We look after the ash cranes at a string of waste incinerators, and we've waited long enough on other people's grabs. I want our own electro-hydraulic clamshell grab, about 30 a year, for our fitters to install and keep running. It works in wet, gritty, alkaline ash with scrap iron in it, at 30 bites an hour. Payload is 1,500 kg, with at least 0.7 m³ heaped. I want 25 kN at the lips when they meet, closing within 12 s and opening within 9 s. The crane gives us 400 V three-phase for a 7.5 kW motor, plus 24 V for signals.

It hangs on four 12 mm ropes that only lift. They come down at the corners of a 390 × 470 mm rectangle, leaning outwards about 6° across the 470. Their lengths drift apart by up to 80 mm, and all four must still pull. Own mass is 2,500 kg at most. At every point of the stroke it has to stay within 2,800 mm in the opening direction and 1,400 mm across, and no lower than 2,600 mm below the pins at the corners of that rectangle. It lands on slopes, so it must keep pumping at a 25° lean. If the power fails or a closing hose bursts, the load stays in. A dead motor or pump should come out in one lift, with hand tools.

Aim for a build cost under €35,000. Our shop cuts, folds and welds plate, turns, mills, grinds and paints. Nearby we have foundries, a forge, gear cutters, heat treaters, platers, rubber and plastics moulders, and the usual hydraulics and electrical dealers.

---

The ropes only lift, so the grab carries its own closing drive. Three cases size it: the squeeze with the lips together, the full load on the ropes, and one shell jammed while the rams keep pushing.

**Where the rams can lie**

Height is the first limit. Upright rams above the shells, with the power unit on top of them, would add the ram's whole shut length, about 775 mm, and break the 2,600 mm limit. Upright rams beside the power unit fit, but their rods stand in falling ash. So I pivot the shells at the ends of a box girder, 1,000 mm apart, and put the motor, valves and tank between the pivots. One ram lies flat along each side of the girder and pushes the shells' upper levers apart.

The levers are 165 mm long. The pins go from 775 to 1,199 mm apart, a stroke of 424 mm, and that swings each shell 80°. With the lips together the ram line is 132 mm above the pivots and the lips 738 mm below.

The 7.5 kW motor sets the flow. A 22 cm³ pump at 1,450 rpm gives about 30 l/min after leakage. At 14 MPa it would take 49 N·m before losses, which is all the motor's rating, and run the motor about a tenth over. So the relief valve is set to 12.6 MPa, which makes 6.3 kW of oil. The bore follows from two targets:

- 80 mm: 2 × 63.3 kN × 132/738 = 23 kN at the lips, too little even before friction.
- 100 mm: 500 cm³/s over two pistons is 32 mm/s, so closing takes 13 s.
- 90 mm: 80 kN a ram, 29 kN at the lips, 10.8 s to close. With a 50 mm rod it opens in 7.5 s.

The rod holds against buckling: π² × 210,000 × 306,800 / 1,199² is 442 kN. Closing also squeezes the rod side against its throttle. The area ratio turns 12.6 MPa into 18, and with the weight I allow 22. The 110 mm barrel then sees 163 MPa at its thinnest ring, at the gland.

**Two shells that must arrive together**

Two rams between the levers don't decide which shell moves. Gear segments on the pivots would time them, but they'd be cut teeth in wet grit. A crossed link on each side does it with pins and bronze bushes. It runs from the left shell's lever to a lug below the right shell's pivot, 982 mm between centres. The lug radius, 162.6 mm, is worked out so that both lips reach the centre line. In mid-stroke the shells are only nearly symmetric, which I accept.

With one shell jammed near closing, the links carry the other shell's whole torque: 21.1 kN·m over 107 mm is 197 kN, or 99 kN each. The same 107 mm limits the bar's width. At 100 mm wide it passes the 110 mm hub with 2 mm to spare, so that gap needs checking on every grab.

In the squeeze, the rams' 160 kN and the lips' 29 kN meet at each shaft, 95 kN a bearing. The ram line is 138 mm outboard of the bush's middle. If the 69.5 mm shaft took all of that bending it would see about 395 MPa. Ribs, soffits, bulkheads and backs therefore close each arm into a box. I estimate 290 MPa for the shaft, still to be tested; quenched and tempered 42CrMo4 yields near 650. Fatigue at the hubs and cross holes has yet to be worked out.

The girder has the easier job. The 189 kN pulls 387 mm below the middle of its side walls, which gives about 29 MPa in two 20 mm walls. Their thickness also takes the lid threads in the top edge.

**Shells for ash**

Cast shells would need patterns and would still need hard edges. At 30 grabs a year and this price, I weld them from cut plate and spend wear steel only on the 12 mm floors, 25 mm lips and five bolted teeth. The other plates are S355. The sides are creased so that the arms stay narrow behind the links while the mouth is 1,200 mm wide. Level with the closing edges the pair holds about 0.64 m³, and a 20° heap adds 0.16.

**Four ropes, one pivot**

A rigid four-point hanger would leave a long rope slack. Here each pair of ropes carries a rocker, and the two rockers carry a beam, on which the girder pivots the other way. At 15° of swing they take up 390 × sin 15° = 101 mm within a pair and 122 mm between pairs. Fully loaded and level, 3,700 kg puts 9.1 kN on each rope. The rope pins lie 204 mm above the rocker's pin, so 80 mm of drift within a pair shifts the split to about 61 : 39, and one rope takes 11 kN. If a single rope is short, the beam tilts too and gives its pair about 57%, which makes 12.6 kN.

**Oil in a box that tips**

The tank is 690 × 470 × 253 mm inside, 82 litres, filled with about 65. A tall suction strainer would come dry on a slope, so I use a flat one, 17 mm over the floor. At 25°, with the motor end high and the rams out, nearly 30 mm of oil still stands over its top. The same lean drowns the breather, so the breather holds pressure up to 0.35 bar. The rods move 1.7 litres in and out of 17 litres of air, which is only 0.1 bar.

A submerged motor would cool well but is a special. A stock IEC 132 motor serves the price. It stands in a ventilated bay above the tank, with a hood over its fan and grilles in the end walls. Motor, bell housing, pump, strainer and riser share one plate with six M12 screws.

A spring-centred valve and a double lock valve shut both ram lines when power goes. Inserts in the base elbows shut at 35 l/min; normal outflow there is 22 l/min a ram. The ram hoses run inside the face covers, clamped to brackets, with rolling loops to the moving barrels. The supply cable is clamped on the motor lid and again at a guard beside its plug.

**Making it and reaching it**

Plate up to 15 mm is laser-cut, thicker plate plasma- or flame-cut. Girder, shells, links and beam are welded first and bored afterwards, because welding would pull finished bores out of line. Pins are turned, hardened and ground. The shell shafts are too long for our lathe, so they are sawn from bright 70 mm bar and ground. Motor, pump, valves, spherical bearings, hoses and rope fittings are bought.

Assembly starts with the girder, its bushes and the terminal box. Power unit, valve block and shells follow, then rams and links, hoses, lids and covers, and the hanger last. To change a motor, stand the grab down with the ropes just taut, so that they hold the beam up. Free the supply cable from the motor lid and take the lid off. Then free the feed hose, the motor cable and six screws. The unit rises 330 mm past the cross pin, whose head is flat like the ram pins', because a 38 mm head would stand 22 mm over the motor. It shifts 40 mm away from the hanger, rises until its strainer clears the end wall, and leaves over that wall before its plate reaches the shackles.

**Against the brief**

- Payload 1,500 kg: to be tested, with a proof load at 125%. The shackles are rated 4.75 t and see about 1.3 t.
- Volume: met, about 0.8 m³ heaped. Ash above about 1.9 t/m³ needs a part bite.
- Lips 25 kN: not shown. It is 29 kN before friction, which may take about an eighth and leave nothing to spare; to be measured. If it falls short, the bore must grow, for which closing has 1.2 s in hand.
- Closing and opening: met at full flow, 10.8 and 7.5 s. A bite so hard that the relief valve opens takes longer.
- 7.5 kW, 400 V and 24 V: 400 V is met, the other two are open. At 12.6 MPa the pump takes 44 N·m before losses. With a tenth lost that is 44/0.9 = 49 N·m, the motor's rating, while the relief valve blows. That tenth is a guess, so the motor's current must be measured; if it's too high, the valve must be set lower and the bore enlarged. The valve coils draw 30 W, 1.25 A, and I still have to ask whether your 24 V for signals can feed them.
- 30 bites an hour: to be tested. If every stroke ran at full pressure the oil would take 1.0 kW. A thermostat warns at 70 °C and again at 80 °C. If the tank can't shed that heat, which I must work out first, it needs a cooler.
- Wet, alkaline ash: missed in places. Alkali eats aluminium, and the terminal box, bell housing, return filter and rating plate are made of it; they must become iron, steel or plastic. How long the V-rings keep grit out of the shell bearings is to be tested.
- Rope positions and 80 mm of drift: met, 101 mm at the tighter pair.
- Mass: met on the estimate, 2,200 kg with oil; to be weighed.
- Envelope: met. It is 2,394 mm long when open, but the heels swing out to 2,505 on the way. It is 1,230 mm across, and the teeth dip to 2,284 mm below the rope pins.
- 25° lean: met by calculation, to be tested with the real fill.
- Load held: power loss met by the lock valve; hose burst missed. A leak below 35 l/min won't trip the inserts and would let the shells sag open, so each ram needs a pilot-operated check valve straight on its base port instead, with no hose between. Its pilot line, its room under the cover and its opening against the throttle's back-pressure have to be worked out, and a burst then has to be tested.
- One-lift power unit: met on the drawing. The unit comes out whole in one lift with hand tools, and the beam stays up on its ropes. The cross pin's head ends 80.5 mm from the grab's middle and the motor's side stands at 215 − 129 = 86 mm. That leaves 5 mm, to be checked on the motor we buy.
- €35,000: not costed; dealers' prices and shop hours must be added up before release. Welded plate, limited wear steel and the stock motor, pump and valves serve it.

The model below still has the inserts and the aluminium parts. I won't release it until the check valves are on the rams and those parts are replaced.

design.py (build123d, millimetres) builds the pieces and their assembly, and ends with product, the parts list, where each made piece names the folder of its shop programs. Its other words: bodies: what moves as one, the first standing still; joins: how the copies of a body hold; joints: a tree, each at 0 in the pose drawn; stops: copies that meet at the end of a range; loops: pins that close a linkage; cables: drawn only; order: each copy with the way it comes from, and how far; show: about six seconds of the product at work; stands: false if it is held, hung or bolted down; mounted: what a wall, door or bench holds; part_of: the larger machine; digs: goes into the ground; carries: the load of its use; yearly: how many are made in a year; spec: the ratings, loads, sizes and flows of such a product; drives: what moves each axis; tools: tool points with their payload. Part 1 of 4:

FILE: design.py
"""Four-rope electro-hydraulic clamshell grab for an ash crane, fully open."""
import math
from collections import namedtuple

from build123d import *


Thread = namedtuple("Thread", "d pitch core")
Drilled = namedtuple("Drilled", "at along d depth thread tapped", defaults=(None, 0))
M4, M5, M6, M8, M10 = Thread(4, 0.7, 3.3), Thread(5, 0.8, 4.2), Thread(6, 1, 5), Thread(8, 1.25, 6.8), Thread(10, 1.5, 8.5)
M12, M16, M20 = Thread(12, 1.75, 10.2), Thread(16, 2, 14), Thread(20, 2.5, 17.5)
M12X1, M12F, M25F, M36F, M95F = Thread(12, 1, 11), Thread(12, 1.5, 10.5), Thread(25, 1.5, 23.5), Thread(36, 2, 34), Thread(95, 2, 93)
G14, G38 = Thread(13.16, 1.337, 11.8), Thread(16.66, 1.337, 15.25)  # ISO 228
G12, G34, G1 = Thread(20.96, 1.814, 19), Thread(26.44, 1.814, 24.5), Thread(33.25, 2.309, 30.75)  # ISO 228
STUD_END = {G38: 12, G12: 14, G34: 16}  # ISO 1179
PORT_DEPTH = {size: stud + 3 for size, stud in STUD_END.items()}  # the tap's lead runs past the stud
UP, DOWN = (0, 0, 1), (0, 0, -1)
SIDES = FRONT, REAR = -1, 1
HANDS = LEFT, RIGHT = -1, 1
CORNERS = [(h, s) for h in HANDS for s in SIDES]


def sin(a):
    return math.sin(math.radians(a))


def cos(a):
    return math.cos(math.radians(a))


def tan(a):
    return math.tan(math.radians(a))


def polar(r, a, origin=(0, 0)):
    return origin[0] + r * cos(a), origin[1] + r * sin(a)


def through(at, along, d, wall):
    return Drilled(at, along, d, wall + 1)


def tapped_through(at, along, thread, wall):
    return Drilled(at, along, thread.core, wall + 4 * thread.pitch, thread, wall + 2 * thread.pitch)


def tapped_blind(at, along, thread, depth, drilled=0):
    return Drilled(at, along, thread.core, drilled or math.ceil(depth + 2 * thread.pitch), thread, depth)


# Fits
RUN, PRESS, WELD_PLAY, LEAD_IN = 0.07, 0.09, 0.4, 1
GASKET_T, GASKET_GAP = 2, 1.7

# Linkage. Heights are counted from the shell pivots; a shell's x runs outward from its pivot.
PIVOT_X, PIVOT_Z, TRAVEL = 500, 721, 80
LEVER_R, LEVER_ANGLE, LUG_ANGLE = 165, 133, -70
LEVER = polar(LEVER_R, LEVER_ANGLE)


def link_span(lug_r, closed):
    (a, b), (c, d) = polar(LEVER_R, LEVER_ANGLE - closed), polar(lug_r, LUG_ANGLE - closed)
    return 2 * PIVOT_X + a + c, d - b


def timed_lug():
    """The lug radius at which the crossed link brings both lips to the centre line."""
    r = LEVER_R
    for _ in range(30):
        r -= (math.hypot(*link_span(r, 0)) - math.hypot(*link_span(r, TRAVEL))) / 2
    return r


LUG = polar(timed_lug(), LUG_ANGLE)
LINK_L = math.hypot(*link_span(timed_lug(), 0))
LINK_SLOPE = math.degrees(math.asin(link_span(timed_lug(), 0)[1] / LINK_L))
PIN_X = PIVOT_X + LEVER[0]
STROKE = 2 * (polar(LEVER_R, LEVER_ANGLE - TRAVEL)[0] - LEVER[0])

# Shells
PLATE_T, SHELL_Y, ARM_Y = 12, 600, 420
LIP_DROP, LIP_GAP, CLOSING_EDGE = 738, 0.6, 390
LIP = polar(LIP_DROP, TRAVEL - 90, polar(PIVOT_X - LIP_GAP, TRAVEL + 180))
FLOOR_L, FLOOR_ANGLE, BACK_L, BACK_ANGLE = 950, 88, 605, 11
HEEL = polar(FLOOR_L, FLOOR_ANGLE, LIP)
SHOULDER = polar(-BACK_L, BACK_ANGLE, HEEL)
JAW = polar(CLOSING_EDGE, TRAVEL + 90, LIP)
KNEE, KNEE_R, THROAT_R, LEVER_EYE_R, LUG_EYE_R = (15, -184), 40, 120, 56, 62
CREASE_LEAN, CREASE_AT, CREASE_ANGLE, CREASE_R, CREASE_K = 20, 182, 33, 20, 0.43
DRAIN_D, DRAIN_FIRST, DRAIN_PITCH, DRAIN_STEP, DRAIN_COLUMNS = 13, (555, -508), 99, 95, (6, 4, 1)
LIP_W, LIP_T, LIP_LAND, LIP_BEVEL = 220, 25, 4, 30
BACK_RIM = 15
VENT_W, VENT_L = 500, 200  # overflow opening in the back plate
RIB_Y, RIB_T, RIB_HUB_R, RIB_LAND_X, HAND_HOLE = 270, 15, 92, -174, (174, 171, 76)
RIB_CHIN_X, RIB_NECK = 65, (116, 24, 150)  # a wide sweep leads the pivot's pull from the hub into the arm
CROSS_TUBE_AT = (490, 228)
SOFFIT_AT, SOFFIT_ANGLE = (110, 30), 19
SOFFIT_TOP = polar(PLATE_T, SOFFIT_ANGLE + 90, SOFFIT_AT)
BULKHEAD_AT, WEEP_D = 12, 50
TOOTH_T, TOOTH_W, TOOTH_REACH, TOOTH_TIP_W, TOOTH_TIP_T = 30, 100, 100, 36, 18
TOOTH_RELIEF, TOOTH_STEP = 4, 2  # the overhang clears the other lip
TOOTH_SLOPE = math.degrees(math.atan((TOOTH_T - TOOTH_RELIEF - TOOTH_TIP_T) / (TOOTH_REACH + TOOTH_STEP)))
TEETH = [(LEFT, -235), (LEFT, 235), (RIGHT, -470), (RIGHT, 0), (RIGHT, 470)]
TOOTH_BOLTS = [(55, -25), (55, 25), (185, 0)]
FINGER_AT, FINGER_W, FINGER_T, FINGER_ROOT, FINGER_TIP, FINGER_ANGLE, FINGER_R = 245, 22, 8, 75, 60, 12, 12

# Shell bearings
SHAFT_D, SHAFT_EDGE = 69.5, 0.2  # ground from 70 bar, as it is too long for the lathe
SHAFT_Y, HUB_D, HUB_L = 484, 110, 84
HOUSING_Y, HOUSING_T, HOUSING_W, HOUSING_H, CAP_H, CAP_BOLT_X = 155, 100, 190, 80, 62, 72
DOWEL_D, DOWEL_L, DOWEL_OFFSET, CAP_WASHER_T = 16, 40, 29, 3.4
BUSH_D, BUSH_FLANGE_D, BUSH_FLANGE, END_PLAY = 85, 100, 9, 0.5
BUSH_SEAT, BUSH_BORE = BUSH_D + 0.06, SHAFT_D + 0.2  # the cap closes the bore by 0.06; the rest lets the shaft bow
HUB_Y = HOUSING_Y + HOUSING_T + BUSH_FLANGE + END_PLAY
HUB_SHOULDER_D, CROSS_BOLT_Y, HUB_FLATS, HUB_FLAT_L = 124, 314, 104, 52
PIPE_D, PIPE_WALL, GUARD_BORE = 90, 10, 70.5
DUST_SEAL_H, DUST_SEAL_W, DUST_SEAL_FITTED = 6, 9.5, 9  # V-rings 90 A and 100 A, 11 wide when free; their lips are drawn bent back

# Pins and links
PIN_D, PIN_HEAD_D, PIN_NOSE_D, PIN_HEAD_L, FLAT_HEAD_L, PIN_RECESS_D, PIN_RECESS_L = 50, 62, 52, 38, 10, 30, 18
PIN_BUSH_D, PIN_BUSH_L, THRUST_D, THRUST_T, THRUST_PLAY = 60, 28, 80, 4.8, 0.2  # the washers are faced to suit the welded gap
BOSS_D, BOSS_L, COLLAR_D, COLLAR_L = 80, 58, 75, 30
LOCK_Y, LOCK_FLATS, LOCK_FLAT_L, LOCK_HOLE_D = 302, 70, 42, 12.5  # a cross bolt keeps each pin in and from turning
LINK_Y, LINK_T, LINK_W, FORK_GAP, CHEEK_T, CHEEK_L, SPACER_L = 429, 30, 100, 30, 20, 320, 110
LINK_RIB_L, LINK_RIB_H = 270, 22
FORK_GRIP = LINK_T + FORK_GAP + CHEEK_T

# Cylinders; lengths run from the base pin
CYL_Y, BARREL_D, CYL_END, ROD_END = 348, 110, 645, 693
CYL_BORE, ROD_D, ROD_PLAY, METAL_GAP = 90, 50, 0.1, 0.6  # piston and rod ride on guide bands, clear of the metal
EYE_R, EYE_T, EYE_FOOT, EYE_FOOT_W, STUD_D, STUD_L = 56, 30, 62, 64, 80, 46
EYE_ROOT_FACE = 4  # the foot is bevelled at 45 degrees from both sides and welded through
EYE_BEVEL = (EYE_T - EYE_ROOT_FACE) / 2
EYE_NIPPLE_ANGLE = 130  # from the foot, clear of the ring's flanks, which carry the ram's pull
GE_D, GE_OUTER_W, GE_INNER_W, GE_BALL = 75, 28, 35, 66  # ISO 12240-1 GE 50
GE_SEAT = GE_D - 0.04  # N7
BARREL_AT, BARREL_L, BASE_PORT_AT, BASE_ROOM_D, BASE_ROOM_AT, SPIGOT_L = 104, 514, 82, 44, 80, 4
PISTON_AT, PISTON_L, ROD_SEAT_L = 110, 40, 14
GLAND_IN, GLAND_NOSE, GLAND_LAND, GLAND_LAND_D = 34, 5, 10, 96
PISTON_GROOVE, SEAT_GROOVE = (74.5, 17, 6.3), (54, 30, 3.3)  # diameter, place, width
GLAND_GROOVE, ROD_GROOVE, WIPER_GROOVE, WIPER_MOUTH = (91.2, 26, 5.4), (60, 43, 8), (58, 55, 4), 55
BACKUP_T = 1.4  # a back-up ring lies on the air side of the gland's O-ring
GLAND_RING_ROOM = GLAND_GROOVE[2] - BACKUP_T
BAND_T, BAND_PLAY = 1.5, 0.2
PISTON_BANDS, ROD_BANDS = [(CYL_BORE - 2 * BAND_T, z, 9.7) for z in (4, 26.5)], [(ROD_D + 2 * BAND_T, z, 15) for z in (5, 24)]
PORT_D, PORT_H, PORT_SEAT = 28, 18, 53
ROD_FLATS, ROD_FLAT_L, ROD_FLAT_AT = 46, 20, 680
ROD_AT = PISTON_AT + PISTON_L - ROD_SEAT_L
GLAND_AT = BARREL_AT + BARREL_L - GLAND_IN
BOSS_YS = (CYL_Y - GE_INNER_W / 2 - END_PLAY - BOSS_L, CYL_Y + GE_INNER_W / 2 + END_PLAY)
BASE_PIN_Y, ROD_PIN_Y = LINK_Y + LINK_T + THRUST_T + THRUST_PLAY, BOSS_YS[1] + BOSS_L

# Girder
GIRDER_X, GIRDER_Y, WALL_T, BOTTOM_Z, BOTTOM_RIM, TANK_X = 550, 255, 20, 25, 8, 357
DECK_Z, DECK_T, TOP_Z, LID_T = 320, 30, 738, 10
INNER_X, INNER_Y, TANK_Z = GIRDER_X - WALL_T, GIRDER_Y - WALL_T, BOTTOM_Z + PLATE_T
HOUSING_TOP = [(HOUSING_W / 2, 55), (60, HOUSING_H), (-60, HOUSING_H), (TANK_X - PIVOT_X, 115, 5)]
BAFFLE_Z, BAFFLE_H, BAFFLE_T = 90, 190, 6
SCUPPERS = [(h * 475, s * 110, 50) for h, s in CORNERS]  # they drain the bay past the ends of the tank
STOP_L, STOP_H, STOP_T = 70, 60, 30
FOOT_X, FOOT_Y, FOOT_W, FOOT_L = 282, 220, 42, 80
MANHOLE_D, MANHOLE_BORE, MANHOLE_PCD, MANHOLE_T, RING_T = 400, 300, 355, 12, 25
DRAIN_AT, SOCKET_D, SOCKET_L = (-118, 45), 70, 22
RING_Z = TANK_Z - RING_T  # the ring is let in flush with the floor, so that the tank runs empty
MANHOLE_Z = RING_Z - GASKET_GAP - MANHOLE_T
MANHOLE_BOLTS = [polar(MANHOLE_PCD / 2, a) for a in range(0, 360, 45)]
GUARD_X, GUARD_Z, GUARD_R, GUARD_ROOT_Z, RAIL_D, RAIL_AT = 685, 466, 72, 345, 30, (-728, 455)

# Covers
COVER_X, COVER_Y, COVER_T, COVER_R, COVER_LOW, COVER_HIGH, COVER_LIP = 556, 525, 6, 8, 77, 547, 36
COVER_ROOF = COVER_Y - GIRDER_Y - 2
COVER_NOTCH_W, COVER_NOTCH_D = 140, 20
HOOK_X, HOOK_T, PEG_Y, PEG_W, PEG_H, PEG_HOLE_D = 440, 10, 292, 14, 15, 22  # each cover hangs on two hooks when its bolts are out
POST_XS, POST_Z, POST_D = (-526, 0, 526), 292, 30
NAME_AT, NAME_SIZE, RATING_AT, RATING_SIZE, SIGN_T, SIGN_RIM = (-258, 392), (440, 180), (367, 229), (188, 204), 1.5, 8
NAME_SCREWS = [((NAME_SIZE[0] - 2 * SIGN_RIM) * (i / 3 - 0.5), s * (NAME_SIZE[1] / 2 - SIGN_RIM)) for i in range(4) for s in SIDES]
RATING_SCREWS = [(h * (RATING_SIZE[0] / 2 - SIGN_RIM), s * (RATING_SIZE[1] / 2 - SIGN_RIM)) for h, s in CORNERS]
SIGN_SCREWS = [(at[0] + x, at[1] + z) for at, screws in ((NAME_AT, NAME_SCREWS), (RATING_AT, RATING_SCREWS)) for x, z in screws]
GRILLE_Z, GRILLE_H, WINDOW = 570, 160, (340, 120)
GRILLE_BOLTS = [(h * 210, s * 55) for h, s in CORNERS]
LID_FROM, LEDGE_W, LID_BOLT_XS, LID_BOLT_Y = 22, 22, (60, 280, 500), GIRDER_Y - WALL_T / 2
LID_Z = TOP_Z + GASKET_GAP
HOOD_L, HOOD_W, HOOD_H, FAN_HOLE_D, UPSTAND_H, UPSTAND_T = 280, 300, 85, 270, 25, 3

# Hanger
SWING, CROSS_Z, ROCKER_Z, ROCKER_Y = 15, 1000, 1098, 235
LUG_T, LUG_R = 40, 68
HANGER_BOSS_D, HANGER_BOSS_L = 90, 100
BEAM_Y, BEAM_W, BEAM_T, BEAM_PLATE_Y, BEAM_UNDER, BEAM_CROWN = 290, 60, 15, 150, 65, 85
FORK_W, FORK_TOP, FORK_UNDER = 124, 80, 145
ROCKER_R, ROCKER_T, ROCKER_RISE, ROCKER_RIM, ROPE_X = 275, 30, 204, 33, 195
ROCKER_TILT = {FRONT: 5, REAR: 0}
BEAM_GAP = HANGER_BOSS_L + 2 * (THRUST_T + THRUST_PLAY)
CROSS_GRIP, SPACER_T = BEAM_GAP + 2 * BEAM_T, (BEAM_GAP - BEAM_W) / 2
STOP_PLAY = 0.15
BEAM_TOP = ROCKER_Z + ROCKER_RISE * cos(SWING) - math.sqrt(ROCKER_R ** 2 - (ROCKER_RISE * sin(SWING) - BEAM_W / 2) ** 2) - STOP_PLAY

# Rope legs
SPLAY, SHACKLE_PIN_D, SHACKLE_EYE_D, SHACKLE_BAR, SHACKLE_GAP, SHACKLE_REACH = 6, 22, 54, 19, 33, 73
CHAIN_BAR, CHAIN_PITCH, CHAIN_GAP, CHAIN_LINKS = 16, 48, 24, 4  # EN 818-2
END_LINK_L, END_LINK_GAP = 120, 70  # it passes over the shackle's eye
SOCKET_PIN_D, SOCKET_H, SOCKET_T, WEDGE_AT, WEDGE_R = 20, 290, 44, (-15, 130), 38
ROPE_D, ROPE_TOP, ROPE_TAIL, CLIP_Z = 12, 3300, 440, 385
SOCKET_Z = END_LINK_L + CHAIN_LINKS * CHAIN_PITCH - SOCKET_PIN_D / 2
SLEEVE_D, SLEEVE_BORE, SLEEVE_WALL, SLEEVE_PITCH, SLEEVE_RIBS, SLEEVE_Z = 170, 150, 3, 23, 32, -10
TIE_Z, TIE_D, TIE_PITCH, TIE_R = END_LINK_L + 1.5 * CHAIN_PITCH, 3, 4, CHAIN_GAP / 2 + CHAIN_BAR + 1.5

# Power unit: IEC 132 B5 motor flange, SAE A pump flange. It stands on a plate of its own and lifts out whole.
MOTOR_X, MOTOR_CLOCK, FLANGE_D, FLANGE_T, SPIGOT_D, FLANGE_PCD, MOTOR_D, MOTOR_L = -215, -45, 300, 14, 230, 265, 258, 420
BELL_L, BELL_T, BELL_HOLE_D, PILOT_D, PUMP_BOLT_X = 144, 20, 233, 82.55, 53.2
PUMP_L, PUMP_PORT_Y, PUMP_PORT_Z, SUCTION_Y = 125, 50, -60, -20
MOTOR_SHAFT, PUMP_SHAFT = (38, 80, 10, 3), (19.05, 40, 4.8, 2)  # diameter, length, key width, key height
PUMP_PLATE_L, PUMP_PLATE_W, PUMP_PLATE_T = 330, 370, 30  # its port takes a G1/2 stud end from each face
PUMP_PLATE_SCREWS = [(h * 145, s * 167) for h in (-1, 0, 1) for s in SIDES]
RISER_Y, RISER_D, RISER_WALL, RISER_BEND, RISER_SLOT = 170, 16, 2, 48, 44
RISER_AT = polar(RISER_Y, MOTOR_CLOCK + 90)
PUMP_PLATE_Z = DECK_Z + GASKET_GAP
BELL_Z = PUMP_PLATE_Z + PUMP_PLATE_T
MOTOR_Z = BELL_Z + GASKET_GAP + BELL_T
PUMP_Z = MOTOR_Z - BELL_L
MOTOR_BOLTS = [polar(FLANGE_PCD / 2, a) for a in range(45, 360, 90)]
MOTOR_LEAD, MOTOR_WASHER_T = (-80, -162, 83), 2.5

# Manifold with an ISO 4401 size 03 face
BLOCK_X, BLOCK_L, BLOCK_W, BLOCK_H, GALLERY_X, GALLERY_Z, MAINS_Z = 260, 160, 100, 92, 45, 35, 68
VALVE_PORTS = {"P": (0, 10.4), "T": (0, -10.4), "A": (8.8, 0), "B": (-8.7, 0)}
VALVE_SCREWS = [(21.5, -15.5), (-19, -16.25), (-19, 16.25), (21.5, 15.5)]
BLOCK_SCREWS = [(h * 68, s * 36) for h, s in CORNERS]
SANDWICH_H, VALVE_H, VALVE_SEAT, COIL_X, COIL_PLUG_Z, SENSOR_L = 40, 48, 31, 70, 66, 62
HOSE_Z, VALVE_Z = DECK_Z + GALLERY_Z, DECK_Z + BLOCK_H + 3 * SANDWICH_H
FILTER_AT, FILTER_HOLE_D, BREATHER_AT, LEVEL_AT, THERMOSTAT_AT, GLASS_Z = (95, -170), 68, (85, -45), (70, 60), (160, 140), 250
FILTER_SCREWS = [polar(52, a) for a in (45, 225)]

# Pipes and hoses
RETURN_D, RETURN_WALL, RETURN_BEND, UNION_L, PIPE_SEAT = 22, 1.5, 50, 40, 20
HOSE_D, HOSE_BEND, FERRULE_L, ELBOW_H = 17, 70, 55, 20  # SAE 100R19 3/8: 280 bar, least bend radius 65
FEED_D, FEED_BEND, FEED_FERRULE_L, FEED_ELBOW_H = 21, 100, 60, 24  # SAE 100R17 1/2: 210 bar, least bend radius 90
FEED_Z, GROMMET_D, FEED_GROMMET_D = BELL_Z + FEED_ELBOW_H, 36, 50
HOSE_LANES = (GIRDER_Y + 3 + HOSE_BEND, GIRDER_Y + 3 + 3 * HOSE_BEND)
HOSE_CLAMP_L, HOSE_CLAMP_T, HOSE_CLAMP_PITCH = 42, 33, 26  # DIN 3015 group 2
BRACKET_XS, BRACKET_W, BRACKET_T = (-375, 120), 40, 10

# Electrics
CABLE_D, CABLE_X, CABLE_Z, CABLE_LEAN, CABLE_HOSE_D, CABLE_HOSE_L = 22, -396, 890, 3, 48, 860
CLAMP_L, CLAMP_H, CLAMP_T, CLAMP_PITCH, CLAMP_BORE = 86, 30, 66, 66, 44.5  # DIN 3015 group 6
LOOP_CLAMP_Z, LOOP_CLAMP_L, LOOP_CLAMP_T, LOOP_CLAMP_PITCH = 505, 50, 36, 33  # DIN 3015 group 3
BOX_Y, BOX_Z, BOX_SIZE, BOX_WALL, BOX_POST, BOX_FOOT = -100, 410, (220, 150, 100), 5, 18, 22
BOX_SCREWS = [(h * (BOX_SIZE[0] + BOX_FOOT) / 2, s * 55) for h, s in CORNERS]
BOX_LID_SCREWS = [(h * (BOX_SIZE[0] - BOX_POST) / 2, s * (BOX_SIZE[1] - BOX_POST) / 2) for h, s in CORNERS]
BOX_WINDOW_X, BOX_WINDOW = -45, (90, 130)  # sockets and glands on the box's back reach into the bay through it
SIGNAL_SOCKETS, POWER_GLAND, EARTH_GLAND = [(x, z) for z in (-48, -24, 0) for x in (-35, -60)], (-65, 41), (-22, 41)
SIGNAL_SOCKET_L, SIGNAL_PLUG_L = 14, 45
STRIP_X, STRIP_W, STRIP_RAISE, STRIP_FOOT = 50, 60, 14, 4
STRIP_SCREWS = [(h * (STRIP_W / 2 + 8), 0) for h in HANDS]
INLET_DEEP, INLET_PAD, INLET_HOLE_D, INLET_FLANGE, INLET_L, PLUG_L = 52, 14, 50, 80, 45, 85
INLET_SCREWS = [(h * 31, s * 31) for h, s in CORNERS]
LOOP_X = -GIRDER_X - INLET_DEEP
LEAD_NOTCH_Y, LEAD_NOTCH_H, LEAD_NOTCH_R, LEAD_LANES, LEAD_BUSH_T, LEAD_BUSH_W = 183, 100, 15, (200, 218), 8, 8
LEAD_Z = BOX_Z + SIGNAL_SOCKETS[2][1]
EARTH_Y, EARTH_LUG_L, EARTH_LUG_T, EARTH_LUG_D = -200, 24, 1.5, 9
LEAD_D, MOTOR_CABLE_D = 6, 14

# Drilled and tapped holes, in each piece's own coordinates
SIDE_WALL_HOLES = [tapped_blind((h * x, TOP_Z, WALL_T / 2), (0, -1, 0), M8, 18) for h in HANDS for x in LID_BOLT_XS]
END_WALL_HOLES = [tapped_through((y, GRILLE_Z + z, WALL_T), DOWN, M16, WALL_T) for y, z in GRILLE_BOLTS]
INLET_WALL_HOLES = END_WALL_HOLES + [tapped_through((y, BOX_Z + z, WALL_T), DOWN, M6, WALL_T)
                                     for y, z in [*[(BOX_Y - x, z) for x, z in BOX_SCREWS], (EARTH_Y, EARTH_GLAND[1])]]
GAUGE_END_HOLES = [tapped_through((0, GLASS_Z, PLATE_T), DOWN, G34, PLATE_T)]
DECK_HOLES = [
    *[tapped_blind((at[0] + x, at[1] + y, DECK_T), DOWN, thread, depth) for at, thread, depth, spots in (
        ((MOTOR_X, 0), M12, 19.5, PUMP_PLATE_SCREWS), ((BLOCK_X, 0), M10, 21, BLOCK_SCREWS), (FILTER_AT, M8, 18, FILTER_SCREWS)) for x, y in spots],
    *[tapped_through((*at, DECK_T), DOWN, thread, DECK_T) for at, thread in ((BREATHER_AT, G34), (LEVEL_AT, G34), (THERMOSTAT_AT, G12))]]
PUMP_PLATE_HOLES = [*[tapped_through((*polar(FLANGE_PCD / 2, MOTOR_CLOCK + a), PUMP_PLATE_T), DOWN, M12, PUMP_PLATE_T) for a in range(45, 360, 90)],
                    tapped_through((*RISER_AT, PUMP_PLATE_T), DOWN, G12, PUMP_PLATE_T),
                    *[through((x, y, PUMP_PLATE_T), DOWN, 13.5, PUMP_PLATE_T) for x, y in PUMP_PLATE_SCREWS]]
BRACKET_HOLES = [tapped_through((0, y + h * HOSE_CLAMP_PITCH / 2, BRACKET_T), DOWN, M6, BRACKET_T) for y in HOSE_LANES for h in HANDS]
RING_HOLES = [tapped_blind((x, y, 0), UP, M12, 14.5) for x, y in MANHOLE_BOLTS]
LIP_HOLES = {hand: [through((x, at + y, 0), UP, 17.5, LIP_T) for h, at in TEETH if h == hand for x, y in TOOTH_BOLTS] for hand in HANDS}
TOOTH_HOLES = [through((x, y, TOOTH_T), DOWN, 17.5, TOOTH_T) for x, y in TOOTH_BOLTS]
HOUSING_HOLES = [tapped_blind((h * CAP_BOLT_X, 0, HOUSING_T / 2), (0, 1, 0), M20, 34) for h in HANDS]
CAP_HOLES = [through((h * CAP_BOLT_X, -CAP_H, HOUSING_T / 2), (0, 1, 0), 22, CAP_H) for h in HANDS] + [
    tapped_blind((0, -CAP_H, HOUSING_T / 2), (0, 1, 0), G14, 12, 24)]
HOUSING_DOWELS = [Drilled((h * CAP_BOLT_X, 0, HOUSING_T / 2 + h * DOWEL_OFFSET), (0, 1, 0), DOWEL_D - 0.03, DOWEL_L / 2 + 3) for h in HANDS]
CAP_DOWELS = [h._replace(along=(0, -1, 0), d=DOWEL_D + 0.03) for h in HOUSING_DOWELS]
BUSH_HOLES = [through((BUSH_D / 2, 0, HOUSING_T / 2), (-1, 0, 0), 6, 8)]
SHAFT_HOLES = [through((SHAFT_D / 2, 0, s * CROSS_BOLT_Y), (-1, 0, 0), 16.5, SHAFT_D) for s in SIDES] + [
    Drilled((0, 0, s * SHAFT_Y), (0, 0, -s), 10, 14) for s in SIDES]
HUB_HOLES = [through((HUB_FLATS / 2, 0, CROSS_BOLT_Y - HUB_Y), (-1, 0, 0), 16.5, HUB_FLATS)]
LOCK_BOSS_HOLES = [through((LOCK_FLATS / 2, 0, LOCK_Y - BOSS_YS[0]), (-1, 0, 0), LOCK_HOLE_D, LOCK_FLATS)]
COLLAR_HOLES = [through((LOCK_FLATS / 2, 0, COLLAR_L / 2), (-1, 0, 0), LOCK_HOLE_D, LOCK_FLATS)]
EYE_HOLES = [tapped_blind((*polar(EYE_R, EYE_NIPPLE_ANGLE), EYE_T / 2), (*polar(-1, EYE_NIPPLE_ANGLE), 0), G14, 12, 22)]
ROD_HOLES = [tapped_blind((0, 0, 0), UP, M20, 40), tapped_blind((0, 0, ROD_END - ROD_AT), DOWN, M36F, STUD_L + 4)]
BASE_HOLES = [tapped_blind((PORT_SEAT, 0, BASE_PORT_AT - EYE_FOOT), (-1, 0, 0), G38, 15, 36)]
BARREL_HOLES = [through((PORT_SEAT, 0, BARREL_L - GLAND_IN), (-1, 0, 0), 9, 9)]
GLAND_HOLES = [Drilled((h * 42, 0, CYL_END - GLAND_AT), DOWN, 8, 8) for h in HANDS]
ROCKER_HOLES = [through((h * ROPE_X, ROCKER_RISE, ROCKER_T), DOWN, SHACKLE_PIN_D + 0.5, ROCKER_T) for h in HANDS]
FRONT_COVER_HOLES = [tapped_through((x, z, 0), UP, M4, COVER_T) for x, z in [(-x, z) for x, z in SIGN_SCREWS]]
CABLE_POST_HOLES = [tapped_through((*polar(h * CLAMP_PITCH / 2, -CABLE_LEAN), PLATE_T), DOWN, M6, PLATE_T) for h in HANDS]
CABLE_GUARD_HOLES = [tapped_through((LOOP_X + h * LOOP_CLAMP_PITCH / 2, LOOP_CLAMP_Z, PLATE_T), DOWN, M6, PLATE_T) for h in HANDS]
BLOCK_HOLES = [
    *[through((x, y, BLOCK_H), DOWN, 12, BLOCK_H) for x, y in BLOCK_SCREWS],
    *[tapped_blind((x, y, BLOCK_H), DOWN, M5, 11) for x, y in VALVE_SCREWS],
    *[Drilled((*VALVE_PORTS[port], BLOCK_H), DOWN, 7.5, BLOCK_H - z) for port, z in zip("PTAB", (MAINS_Z, MAINS_Z, GALLERY_Z, GALLERY_Z))],
    *[tapped_blind((0, s * BLOCK_W / 2, MAINS_Z), (0, -s, 0), thread, PORT_DEPTH[thread]) for s, thread in zip(SIDES, (G34, G12))],
    *[Drilled((0, s * BLOCK_W / 2, MAINS_Z), (0, -s, 0), 9, BLOCK_W / 2 - VALVE_PORTS["P"][1]) for s in SIDES],
    *[tapped_blind((h * BLOCK_L / 2, 0, GALLERY_Z), (-h, 0, 0), G14, 14) for h in HANDS],
    *[Drilled((h * BLOCK_L / 2, 0, GALLERY_Z), (-h, 0, 0), 10, BLOCK_L / 2 - abs(VALVE_PORTS[port][0])) for h, port in zip(HANDS, "BA")],
    *[tapped_blind((h * GALLERY_X, s * BLOCK_W / 2, GALLERY_Z), (0, -s, 0), G38, 15) for h, s in CORNERS],
    *[Drilled((h * GALLERY_X, s * BLOCK_W / 2, GALLERY_Z), (0, -s, 0), 10, BLOCK_W / 2 + 8) for h, s in CORNERS]]


# ---------------------------------------------------------------- features that many pieces share

def outline(*corners):
    """A sketch through corners (x, y) or (x, y, fillet radius)."""
    with BuildSketch(mode=Mode.PRIVATE) as sketch:
        Polygon(*[c[:2] for c in corners], align=None)
        for x, y, r in [c for c in corners if len(c) == 3]:
            fillet(sketch.vertices().sort_by_distance((x, y, 0))[0], r)
    return sketch.sketch


def symmetric(*corners):
    """The corners of a right half, followed by their mirror image."""
    return [*corners, *[(-c[0], *c[1:]) for c in reversed(corners)]]


def apex(before, centre, r, after):
    """The corner of an anticlockwise outline whose fillet r lies about centre."""
    ways = [math.degrees(math.atan2(centre[1] - p[1], centre[0] - p[0]) + k * math.asin(r / math.dist(p, centre))) for p, k in ((before, -1), (after, 1))]
    return (*meet(before, ways[0], after, ways[1]), r)


def meet(p, a, q, b):
    """Where the line through p at angle a crosses that through q at angle b."""
    return polar(((q[0] - p[0]) * sin(b) - (q[1] - p[1]) * cos(b)) / sin(b - a), a, p)


def plate(corners, t, cut=(), drilled=()):
    """A flat plate with cut holes (x, y, d) and drilled ones."""
    with BuildPart() as part:
        with BuildSketch():
            add(outline(*corners))
            for x, y, d in cut:
                with Locations((x, y)):
                    Circle(d / 2, mode=Mode.SUBTRACT)
        extrude(amount=t)
        drill(drilled)
    return part.part


def oblong(w, y0, y1, r=0):
    return symmetric(*[(w / 2, y, r) if r else (w / 2, y) for y in (y0, y1)])


def disc(d, t, cut=(), drilled=()):
    with BuildPart() as part:
        with BuildSketch():
            Circle(d / 2)
            for x, y, hole in cut:
                with Locations((x, y)):
                    Circle(hole / 2, mode=Mode.SUBTRACT)
        extrude(amount=t)
        drill(drilled)
    return part.part


def turned(*profile, drilled=()):
    """A piece revolved about z from its half section (diameter, z) or (diameter, z, fillet radius)."""
    with BuildPart() as part:
        with BuildSketch(Plane.XZ):
            add(outline(*[(d / 2, *rest) for d, *rest in profile]))
        revolve(axis=Axis.Z)
        drill(drilled)
    return part.part


def drill(holes):
    """Takes drilled holes, with their points and threads, out of the part in hand."""
    for h in holes:
        mouth = [(h.thread.d / 2, 0), (h.thread.d / 2, h.tapped), (h.d / 2, h.tapped)] if h.thread else [(h.d / 2, 0)]
        section = [(0, 0), *mouth, (h.d / 2, h.depth), (0, h.depth + h.d / 2 / tan(59))]
        tool = Solid.revolve(Face(Wire.make_polygon([(r, 0, z) for r, z in section])), 360, Axis.Z)
        add(tool.moved(Location(Plane(h.at, z_dir=h.along)) * Rot(0, 0, 35)), mode=Mode.SUBTRACT)


def outside(d, z0, z1, edge=LEAD_IN):
    return [(d - 2 * edge, z0), (d, z0 + edge), (d, z1 - edge), (d - 2 * edge, z1)]


def inside(d, z0, z1, edge=LEAD_IN):
    return [(d + 2 * edge, z1), (d, z1 - edge), (d, z0 + edge), (d + 2 * edge, z0)]


def groove(d, root, z, width, *radius):
    return [(d, z), (root, z, *radius), (root, z + width, *radius), (d, z + width)]


def collar(d, bore, length):
    return turned(*outside(d, 0, length), *inside(bore, 0, length))


def ring(d, bore, length):
    return turned((bore, 0), (d, 0), (d, length), (bore, length))


def with_flats(piece, across, top, length, drilled=()):
    """Two flats, square to x, that run down from z = top."""
    with BuildPart() as part:
        add(piece)
        with Locations(*[(h * (across / 2 + 5), 0, top) for h in HANDS]):
            Box(10, across, length, align=UNDER, mode=Mode.SUBTRACT)
        drill(drilled)
    return part.part


def grooves(d, *cuts):
    return [corner for cut in cuts for corner in groove(d, *cut)]


ON = (Align.CENTER, Align.CENTER, Align.MIN)
UNDER = (Align.CENTER, Align.CENTER, Align.MAX)


# ---------------------------------------------------------------- shells

CREASE_ARC = math.radians(CREASE_ANGLE) * (CREASE_R + CREASE_K * PLATE_T)
CREASE_SETBACK = (CREASE_R + PLATE_T / 2) * tan(CREASE_ANGLE / 2)
CREASE_RUN = (SHELL_Y - ARM_Y) / tan(CREASE_ANGLE)
SLOPE_L = (SHELL_Y - ARM_Y) / sin(CREASE_ANGLE) - 2 * CREASE_SETBACK
# Where the two creases begin and end: on the bent plate, and on its blank
CREASES_BENT = [CREASE_AT - CREASE_SETBACK, CREASE_AT + CREASE_SETBACK * cos(CREASE_ANGLE),
                CREASE_AT + CREASE_RUN - CREASE_SETBACK * cos(CREASE_ANGLE), CREASE_AT + CREASE_RUN + CREASE_SETBACK]
CREASES_FLAT = [CREASES_BENT[0] + s for s in (0, CREASE_ARC, CREASE_ARC + SLOPE_L, 2 * CREASE_ARC + SLOPE_L)]


def square_to_creases(p):
    return (p[0] * cos(CREASE_LEAN) - p[1] * sin(CREASE_LEAN), p[0] * sin(CREASE_LEAN) + p[1] * cos(CREASE_LEAN), *p[2:])


def on_blank(p):
    u, *rest = square_to_creases(p)
    if u > CREASES_BENT[3]:
        u += CREASES_FLAT[3] - CREASES_BENT[3]
    elif u > CREASES_BENT[1]:
        u = CREASES_FLAT[1] + (u - CREASES_BENT[1]) / cos(CREASE_ANGLE)
    return (u, *rest)


def over_creases(p, angle, *eases):
    """An edge's corners on the blank at the ends of the creases and just past them; it is eased off its neighbour for the weld."""
    u, v = square_to_creases(p)
    stations = zip([*CREASES_FLAT, CREASES_FLAT[3] + CREASE_R], [*CREASES_BENT, CREASES_BENT[3] + CREASE_R], eases)
    return [(s, v + (at - u) * tan(angle + CREASE_LEAN) + ease) for s, at, ease in stations]


def side_blank(lug):
    throat = (*meet(KNEE, -CREASE_LEAN, JAW, 90), THROAT_R)
    with BuildSketch() as blank:
        add(outline(on_blank(LIP), on_blank(HEEL), *over_creases(HEEL, BACK_ANGLE, 0, -5, -3, -7.5, 0)[::-1], on_blank(SHOULDER),
                    on_blank(apex(SHOULDER, LEVER, LEVER_EYE_R, KNEE)), on_blank((*KNEE, KNEE_R)), on_blank(throat),
                    on_blank(polar(1, 90, JAW)), *over_creases(LIP, TRAVEL - 90, 0, 1, 1, 0)[2:]))
        if lug:
            with Locations(on_blank(LUG)):
                Circle(LUG_EYE_R)
        Circle((HUB_D + WELD_PLAY) / 2, mode=Mode.SUBTRACT)
        with Locations(*[on_blank(p) for p in ([LEVER, LUG] if lug else [LEVER])]):
            Circle((BOSS_D + WELD_PLAY) / 2, mode=Mode.SUBTRACT)
    return blank.sketch


def drain_holes(way):
    spots = [polar(row * DRAIN_PITCH, FLOOR_ANGLE + 1, polar(column * DRAIN_STEP, TRAVEL + 90, DRAIN_FIRST))
             for column, rows in enumerate(DRAIN_COLUMNS) for row in range(rows)]
    return [through((*square_to_creases(p), way * (SHELL_Y - ARM_Y) + PLATE_T), DOWN, DRAIN_D, PLATE_T) for p in spots]


def side_plate(way, lug):
    """The pivot arm lies on z = 0; two creases step the perforated panel up (way 1) or down (-1)."""
    blank, ends = side_blank(lug).face(), [-FLOOR_L, *CREASES_FLAT, FLOOR_L]
    strips = [(blank & outline((a, -FLOOR_L), (b, -FLOOR_L), (b, FLOOR_L), (a, FLOOR_L)).face()).faces()[0] for a, b in zip(ends, ends[1:])]

    def bent(start, turn, share):
        axis_z = PLATE_T + CREASE_R if turn > 0 else -CREASE_R
        return Pos(start, 0, axis_z) * Rot(0, -turn * share * CREASE_ANGLE, 0) * Pos(-start - share * CREASE_ARC, 0, -axis_z)

    def crease_section(strip, start, share):
        spans = [sorted(v.Y for v in strip.vertices() if abs(v.X - x) < 0.01) for x in (start, start + CREASE_ARC)]
        low, high = (spans[0][i] + share * (spans[1][i] - spans[0][i]) for i in (0, -1))
        x = start + share * CREASE_ARC
        return Face(Wire.make_polygon([(x, low, 0), (x, high, 0), (x, high, PLATE_T), (x, low, PLATE_T)]))

    with BuildPart() as part:
        place = Location()
        extrude(strips[0], PLATE_T, dir=UP)
        for k, turn in ((1, way), (3, -way)):
            loft([crease_section(strips[k], ends[k], i / 4).moved(place * bent(ends[k], turn, i / 4)) for i in range(5)])
            place *= bent(ends[k], turn, 1)
            extrude(strips[k + 1].moved(place), PLATE_T, dir=Plane(place).z_dir)
        drill(drain_holes(way))
    return part.part


def make_side_left_front():
    return side_plate(-1, lug=False)


def make_side_left_rear():
    return side_plate(1, lug=False)


def make_side_right_front():
    return side_plate(1, lug=True)


def make_side_right_rear():
    return side_plate(-1, lug=True)


def on_floor(up, depth):
    return polar(depth, FLOOR_ANGLE + 90, polar(up, FLOOR_ANGLE, LIP))


FLOOR_Y = SHELL_Y - PLATE_T
FLOOR_END = FLOOR_L - PLATE_T / tan(FLOOR_ANGLE - BACK_ANGLE)


def make_shell_floor():
    return plate([(LIP_W, -FLOOR_Y), (FLOOR_END, -FLOOR_Y), (FLOOR_END, FLOOR_Y), (LIP_W, FLOOR_Y)], PLATE_T)


def lip_bar(hand):
    with BuildPart() as part:
        with BuildSketch(Plane.XZ):
            Polygon((0, 0), (LIP_W, 0), (LIP_W, LIP_T), ((LIP_T - LIP_LAND) / tan(LIP_BEVEL), LIP_T), (0, LIP_LAND), align=None)
        extrude(amount=FLOOR_Y, both=True)
        drill(LIP_HOLES[hand])
    return part.part


def make_lip_left():
    return lip_bar(LEFT)


def make_lip_right():
    return lip_bar(RIGHT)


def make_shell_back():
    """y runs from the heel toward the pivot."""
    outer, inner = ((square_to_creases(HEEL)[0] - u) / cos(BACK_ANGLE + CREASE_LEAN) for u in (CREASE_AT + CREASE_RUN, CREASE_AT))
    wide, narrow = SHELL_Y + BACK_RIM, ARM_Y + BACK_RIM
    return plate(symmetric((wide, 0), (wide, outer + 5, 100), (narrow, inner + 5, 100), (narrow, BACK_L),
                           (VENT_W / 2, BACK_L), (VENT_W / 2, BACK_L - VENT_L, 40)), PLATE_T)


def make_shell_rib():
    """Inner cylinder lever, back stiffener and floor stiffener in one."""
    return plate([SHOULDER, (RIB_LAND_X, 182, 40), (RIB_LAND_X, 85, 20), (-52, -RIB_HUB_R, RIB_HUB_R), (RIB_CHIN_X, -RIB_HUB_R, 88),
                  RIB_NECK, (565, 176, 60), (*on_floor(290, 60), 60), on_floor(LIP_W, LIP_T), on_floor(LIP_W, PLATE_T),
                  on_floor(FLOOR_END, PLATE_T)], RIB_T, cut=[(0, 0, HUB_D + WELD_PLAY), (*LEVER, BOSS_D + WELD_PLAY), HAND_HOLE])


def make_arm_soffit():
    """Closes rib, back and side to a box, which takes the levers' twist off the shaft's overhang."""
    first = CREASE_AT + PLATE_T / 2 * tan(CREASE_ANGLE / 2)
    inner, outer = ((u - square_to_creases(SOFFIT_TOP)[0]) / cos(SOFFIT_ANGLE + CREASE_LEAN) for u in (first, first + CREASE_RUN))
    length = math.dist(SOFFIT_AT, meet(SOFFIT_AT, SOFFIT_ANGLE, on_floor(0, PLATE_T), FLOOR_ANGLE))
    rib, arm = RIB_Y + RIB_T, ARM_Y - PLATE_T
    return plate([(0, rib), (length, rib), (length, FLOOR_Y), (outer, FLOOR_Y, 40), (inner, arm, 20), (0, arm)], PLATE_T)


def make_arm_bulkhead():
    """The notch in its foot drains the arm."""
    top = polar(BULKHEAD_AT + PLATE_T, BACK_ANGLE, SHOULDER)
    height = math.dist(top, meet(top, BACK_ANGLE - 90, SOFFIT_TOP, SOFFIT_ANGLE))
    return plate(oblong(ARM_Y - PLATE_T - RIB_Y - RIB_T, -height, 0), PLATE_T, cut=[(0, -height, WEEP_D)])


def make_cross_tube():
    return ring(PIPE_D, PIPE_D - 2 * PIPE_WALL, 2 * RIB_Y)


TOOTH_PLAN = [(-TOOTH_REACH, -TOOTH_TIP_W / 2, 6), (20, -TOOTH_W / 2, 40), (LIP_W, -TOOTH_W / 2, 10),
              (LIP_W, TOOTH_W / 2, 10), (20, TOOTH_W / 2, 40), (-TOOTH_REACH, TOOTH_TIP_W / 2, 6)]
TOOTH_ROOT = (TOOTH_STEP, TOOTH_T - TOOTH_RELIEF)


def make_tooth():
    with BuildPart() as part:
        add(plate(TOOTH_PLAN, TOOTH_T, drilled=TOOTH_HOLES))
        with BuildSketch(Plane.XZ):
            Polygon(TOOTH_ROOT, polar(2 * TOOTH_RELIEF, 90 + TOOTH_SLOPE, TOOTH_ROOT), (-TOOTH_REACH, TOOTH_T), (-TOOTH_REACH, TOOTH_TIP_T), align=None)
        extrude(amount=TOOTH_W, both=True, mode=Mode.SUBTRACT)
    return part.part


def folded(corners, t, r, length, plane):
    """A sheet of thickness t, bent with inside radius r; corners follow its outer face, turning left."""
    ways = [math.degrees(math.atan2(b[1] - a[1], b[0] - a[0])) for a, b in zip(corners, corners[1:])]
    inner = [(*meet(polar(t, a + 90, p), a, polar(t, b + 90, p), b), r) for p, a, b in zip(corners[1:], ways, ways[1:])]
    with BuildPart() as part:
        with BuildSketch(plane):
            add(outline(corners[0], *[(*p, r + t) for p in corners[1:-1]], corners[-1],
                        polar(t, ways[-1] + 90, corners[-1]), *inner[::-1], polar(t, ways[0] + 90, corners[0])))
        extrude(amount=length / 2, both=True)
    return part.part


def make_guide_finger():
    return folded([(-FINGER_ROOT, 0), (0, 0), polar(FINGER_TIP, FINGER_ANGLE)], FINGER_T, FINGER_R, FINGER_W, Plane.XZ)


def make_outer_hub():
    return collar(HUB_D, SHAFT_D, HUB_L)


HUB_SHOULDER_L = RIB_Y - HUB_Y


def make_inner_hub():
    """Its shoulder stops on the rib and is the face for the bush's flange and the V-ring."""
    return with_flats(turned(*outside(HUB_SHOULDER_D, 0, HUB_SHOULDER_L)[:2], (HUB_SHOULDER_D, HUB_SHOULDER_L), (HUB_D, HUB_SHOULDER_L),
                             *outside(HUB_D, 0, HUB_L)[2:], *inside(SHAFT_D, 0, HUB_L)), HUB_FLATS, HUB_L, HUB_FLAT_L, HUB_HOLES)


def make_lever_boss():
    return collar(BOSS_D, PIN_D, BOSS_L)


def make_lock_boss():
    return with_flats(collar(BOSS_D, PIN_D, BOSS_L), LOCK_FLATS, BOSS_L, LOCK_FLAT_L, LOCK_BOSS_HOLES)


def make_lug_boss():
    return collar(BOSS_D, PIN_BUSH_D, PIN_BUSH_L)


# ---------------------------------------------------------------- shell bearings

def make_shell_shaft():
    return turned((0, -SHAFT_Y), *outside(SHAFT_D - RUN, -SHAFT_Y, SHAFT_Y, SHAFT_EDGE), (0, SHAFT_Y), drilled=SHAFT_HOLES)


GUARD_L = 2 * (HOUSING_Y - END_PLAY)


def make_shaft_guard():
    return collar(PIPE_D, GUARD_BORE, GUARD_L)


def housing_outline(split):
    return [(-HOUSING_W / 2, split), (HOUSING_W / 2, split), *HOUSING_TOP, (TANK_X - PIVOT_X, TANK_Z), (-HOUSING_W / 2, TANK_Z)]


def make_bearing_housing():
    return plate(housing_outline(0), HOUSING_T, cut=[(0, 0, BUSH_D)], drilled=HOUSING_HOLES + HOUSING_DOWELS)


def make_bearing_cap():
    return plate(oblong(HOUSING_W, -CAP_H, 0), HOUSING_T, cut=[(0, 0, BUSH_D)], drilled=CAP_HOLES + CAP_DOWELS)


GREASE_GROOVE = (SHAFT_D + 3, HOUSING_T / 2 - 4, 8)


def make_shell_bush():
    length, seat, bore = HOUSING_T + BUSH_FLANGE, BUSH_SEAT, inside(BUSH_BORE, 0, HOUSING_T + BUSH_FLANGE)
    return turned(*outside(seat, 0, HOUSING_T)[:2], (seat, HOUSING_T), (BUSH_FLANGE_D, HOUSING_T), *outside(BUSH_FLANGE_D, HOUSING_T, length)[2:],
                  *bore[:2], *groove(BUSH_BORE, *GREASE_GROOVE)[::-1], *bore[2:], drilled=BUSH_HOLES)

# ---------------------------------------------------------------- pins and links

def pin_head(nose, length):
    """The head stands on z = 0 and shelters the grease nipple."""
    crown = [(nose, length - 2), (nose - 4, length)]
    return [(PIN_HEAD_D, 0), *crown, (PIN_RECESS_D, length), (PIN_RECESS_D, length - PIN_RECESS_L), (0, length - PIN_RECESS_L)]


def grease_way(head, outlet):
    floor = head - PIN_RECESS_L
    return [tapped_blind((0, 0, floor), DOWN, G14, 11, floor + outlet + 5), Drilled((PIN_D / 2, 0, -outlet), (-1, 0, 0), 5, PIN_D / 2)]


PIN_RELIEF = (PIN_D - 3.5, -4, 4, 1.5)
Pin = namedtuple("Pin", "length bolt outlet nose head")  # bolt and grease outlet are counted from under the head
FORK_PIN, CROSS_PIN = (Pin(grip + COLLAR_L + 3, grip + END_PLAY + COLLAR_L / 2, outlet, nose, head)
                       for grip, outlet, nose, head in ((FORK_GRIP, FORK_GRIP / 2, PIN_NOSE_D, PIN_HEAD_L),
                                                        (CROSS_GRIP, BEAM_GAP / 2, PIN_HEAD_D, FLAT_HEAD_L)))  # the motor lifts out past the cross pin's head
BASE_PIN, ROD_PIN = (Pin(y - BOSS_YS[0], y - LOCK_Y, y - outlet, PIN_HEAD_D, FLAT_HEAD_L)
                     for y, outlet in ((BASE_PIN_Y, LINK_Y + 10), (ROD_PIN_Y, CYL_Y)))


def bolt_hole(sizes):
    return through((0, PIN_D / 2, -sizes.bolt), (0, -1, 0), LOCK_HOLE_D, PIN_D)


def pin(sizes):
    return turned((0, -sizes.length), *outside(PIN_D - RUN, -sizes.length, 0, 2)[:2], *groove(PIN_D - RUN, *PIN_RELIEF)[:3], *pin_head(sizes.nose, sizes.head),
                  drilled=[*grease_way(sizes.head, sizes.outlet), bolt_hole(sizes)])


def make_fork_pin():
    return pin(FORK_PIN)


def make_cross_pin():
    return pin(CROSS_PIN)


def make_base_pin():
    return pin(BASE_PIN)


def make_rod_pin():
    return pin(ROD_PIN)


def make_lock_collar():
    return with_flats(collar(COLLAR_D, PIN_D, COLLAR_L), LOCK_FLATS, COLLAR_L, COLLAR_L, COLLAR_HOLES)


def make_pin_bush():
    """As turned; pressing it in closes its bore to the pin's nominal size."""
    return collar(PIN_BUSH_D + PRESS, PIN_D + PRESS, PIN_BUSH_L)


def make_thrust_washer():
    return ring(THRUST_D, PIN_D + THRUST_PLAY, THRUST_T)


def link_plate(start, end, bores, t):
    """A flat bar that is rounded about each bore (x, d), and square at an end without one."""
    with BuildPart() as part:
        with BuildSketch():
            with Locations((start, 0)):
                Rectangle(end - start, LINK_W, align=(Align.MIN, Align.CENTER))
            for x, d in bores:
                with Locations((x, 0)):
                    Circle(LINK_W / 2)
                    Circle(d / 2, mode=Mode.SUBTRACT)
        extrude(amount=t)
    return led_in(part.part, *[d for _, d in bores])


def led_in(piece, *bores):
    """Chamfers both mouths of the bores of these diameters."""
    with BuildPart() as part:
        add(piece)
        chamfer([e for e in part.edges().filter_by(GeomType.CIRCLE) if any(abs(2 * e.radius - d) < 0.01 for d in bores)], LEAD_IN)
    return part.part


def make_link_bar():
    return link_plate(0, LINK_L, [(0, PIN_BUSH_D), (LINK_L, PIN_D)], LINK_T)


def make_link_cheek():
    return link_plate(-CHEEK_L, 0, [(0, PIN_D)], CHEEK_T)


def make_link_spacer():
    return plate(oblong(SPACER_L, 8 - LINK_W / 2, LINK_W / 2 - 8), FORK_GAP)


def make_link_rib():
    return plate([(0, 0), (0, LINK_RIB_H), (40 - LINK_RIB_L, LINK_RIB_H), (-LINK_RIB_L, 8), (-LINK_RIB_L, 0)], CHEEK_T)


# ---------------------------------------------------------------- cylinders

def eye_blank():
    with BuildPart() as part:
        with BuildSketch():
            Circle(EYE_R)
            Rectangle(EYE_FOOT, EYE_FOOT_W, align=(Align.MIN, Align.CENTER))
            Circle(GE_SEAT / 2, mode=Mode.SUBTRACT)
        extrude(amount=EYE_T)
    return part.part


def make_cylinder_eye():
    with BuildPart() as part:
        add(eye_blank())
        chamfer(part.edges().filter_by(Axis.Y).group_by(Axis.X)[-1], EYE_BEVEL)
        drill(EYE_HOLES)
    return led_in(part.part, GE_SEAT)


def spot_faced(piece, z, holes):
    with BuildPart() as part:
        add(piece)
        with Locations(Plane.YZ.offset(PORT_SEAT)), Locations((0, z)):
            Cylinder((PORT_D + 1) / 2, 10, align=ON, mode=Mode.SUBTRACT)
        drill(holes)
    return part.part


BASE_L, BASE_FLOOR, BASE_EDGE = BARREL_AT - EYE_FOOT, BASE_ROOM_AT - EYE_FOOT, 4
WELD_ROOT_D, WELD_ROOT_W = CYL_BORE + 2, 3  # a 60 degree groove through the barrel's whole wall, backed by the base's spigot
WELD_BEVEL = (BARREL_D - WELD_ROOT_D) / 2 * tan(30)
SPIGOT = outside(CYL_BORE - 0.2, BASE_L, BASE_L + SPIGOT_L, 0.5)
BASE_NECK = [(BARREL_D, BASE_L - WELD_ROOT_W - WELD_BEVEL), (WELD_ROOT_D, BASE_L - WELD_ROOT_W), (WELD_ROOT_D, BASE_L), (SPIGOT[1][0], BASE_L), *SPIGOT[2:]]


def make_cylinder_base():
    return spot_faced(turned((0, 0), *outside(BARREL_D, 0, BASE_L, BASE_EDGE)[:2], *BASE_NECK,
                             (BASE_ROOM_D, BASE_L + SPIGOT_L), (BASE_ROOM_D, BASE_FLOOR), (0, BASE_FLOOR)), BASE_PORT_AT - EYE_FOOT, BASE_HOLES)


def make_barrel():
    land, honed = BARREL_L - GLAND_LAND, BARREL_L - GLAND_IN
    return spot_faced(turned((CYL_BORE, 0), (WELD_ROOT_D, 0), (BARREL_D, WELD_BEVEL), *outside(BARREL_D, 0, BARREL_L)[2:],
                             *inside(GLAND_LAND_D, land, BARREL_L)[:2], (GLAND_LAND_D, land), (M95F.d, land), (M95F.d, honed),
                             (CYL_BORE + 2, honed), (CYL_BORE, honed - 3)), honed, BARREL_HOLES)


def make_port_boss():
    return turned(*outside(PORT_D, 0, PORT_H), (G38.d, PORT_H), (G38.d, 0))


PISTON_D, PISTON_HOLE = CYL_BORE - METAL_GAP, 21
PISTON_GROOVES = [PISTON_BANDS[0], PISTON_GROOVE, PISTON_BANDS[1]]


def make_piston():
    seat, rim = PISTON_L - ROD_SEAT_L, outside(PISTON_D, 0, PISTON_L)
    return turned((PISTON_HOLE, 0), *rim[:2], *grooves(PISTON_D, *PISTON_GROOVES), *rim[2:],
                  *inside(ROD_D, seat, PISTON_L)[:2], *groove(ROD_D, *SEAT_GROOVE)[::-1], (ROD_D, seat), (PISTON_HOLE, seat))


ROD_L, ROD_TAPERS = ROD_END - ROD_AT, (3, 1)  # the long taper, at the piston's end, leads the rod through its seals


def make_piston_rod():
    d, (first, last) = ROD_D - ROD_PLAY, ROD_TAPERS
    return with_flats(turned((0, 0), (d - 2 * first * tan(30), 0), (d, first), (d, ROD_L - last), (d - 2 * last * tan(30), ROD_L), (0, ROD_L)),
                      ROD_FLATS, ROD_FLAT_AT - ROD_AT + ROD_FLAT_L / 2, ROD_FLAT_L, ROD_HOLES)


GLAND_L, GLAND_NOSE_D, GLAND_RELIEF = CYL_END - GLAND_AT, 70, (92, GLAND_IN - GLAND_LAND - 3.15, 3.15)
GLAND_BORE = ROD_D + METAL_GAP


def make_gland():
    """The wiper's lip stands out through the relieved mouth."""
    land = GLAND_LAND_D - RUN
    return turned((GLAND_NOSE_D, 0), (GLAND_NOSE_D, GLAND_NOSE), *outside(M95F.d, GLAND_NOSE, GLAND_IN, 1.5)[:2], *groove(M95F.d, *GLAND_RELIEF)[:3],
                  (land, GLAND_IN - GLAND_LAND), *groove(land, *GLAND_GROOVE), (land, GLAND_IN), *outside(BARREL_D, GLAND_IN, GLAND_L),
                  (WIPER_MOUTH, GLAND_L), groove(WIPER_MOUTH, *WIPER_GROOVE)[3], *grooves(GLAND_BORE, *ROD_BANDS, ROD_GROOVE, WIPER_GROOVE)[-2::-1],
                  *inside(GLAND_BORE, 0, GLAND_L)[2:], drilled=GLAND_HOLES)


STUD_HEAD, STUD_RELIEF = 2 * PIN_X - EYE_FOOT - ROD_END, (M36F.d - 3, -5, 5, 1.5)


def make_rod_stud():
    """It is screwed hard against the rod's end, at 900 N m, while a spanner holds the rod's flats."""
    return turned((0, -STUD_L), *outside(M36F.d, -STUD_L, 0, 1.5)[:2], *groove(M36F.d, *STUD_RELIEF)[:3], *outside(STUD_D, 0, STUD_HEAD, 2), (0, STUD_HEAD))


# ---------------------------------------------------------------- girder

def make_side_wall():
    seat = [(PIVOT_X + x, *rest) for x, *rest in HOUSING_TOP[:1:-1]]
    return plate(symmetric((TANK_X, TANK_Z), *seat, (GIRDER_X, HOUSING_H), (GIRDER_X, TOP_Z)), WALL_T,
                 cut=[(BLOCK_X + h * GALLERY_X, HOSE_Z, GROMMET_D) for h in HANDS], drilled=SIDE_WALL_HOLES)


def make_bottom_plate():
    ear, end, edge = PIVOT_X - HOUSING_W / 2 - 1, TANK_X + BOTTOM_RIM, GIRDER_Y + BOTTOM_RIM
    return plate(symmetric((ear, -edge), (ear, -HOUSING_Y + 35), (end, -HOUSING_Y + 60), (end, HOUSING_Y - 60), (ear, HOUSING_Y - 35), (ear, edge)),
                 PLATE_T, cut=[(0, 0, MANHOLE_D + WELD_PLAY)])


TANK_END = oblong(2 * INNER_Y, TANK_Z, DECK_Z - DECK_T)


def make_tank_end():
    return plate(TANK_END, PLATE_T)


def make_gauge_end():
    return plate(TANK_END, PLATE_T, drilled=GAUGE_END_HOLES)


def make_baffle():
    return plate(oblong(2 * INNER_Y, BAFFLE_Z, BAFFLE_Z + BAFFLE_H), BAFFLE_T)


def with_pump_way(piece, x):
    """Cuts the opening for bell housing, pump and riser."""
    with BuildPart() as part:
        add(piece)
        with BuildSketch(), Locations((x, 0)):
            Circle(BELL_HOLE_D / 2)
            with Locations(polar(RISER_Y / 2, MOTOR_CLOCK + 90)):
                SlotCenterToCenter(RISER_Y, RISER_SLOT, rotation=MOTOR_CLOCK + 90)
        extrude(amount=DECK_T, mode=Mode.SUBTRACT)
    return part.part
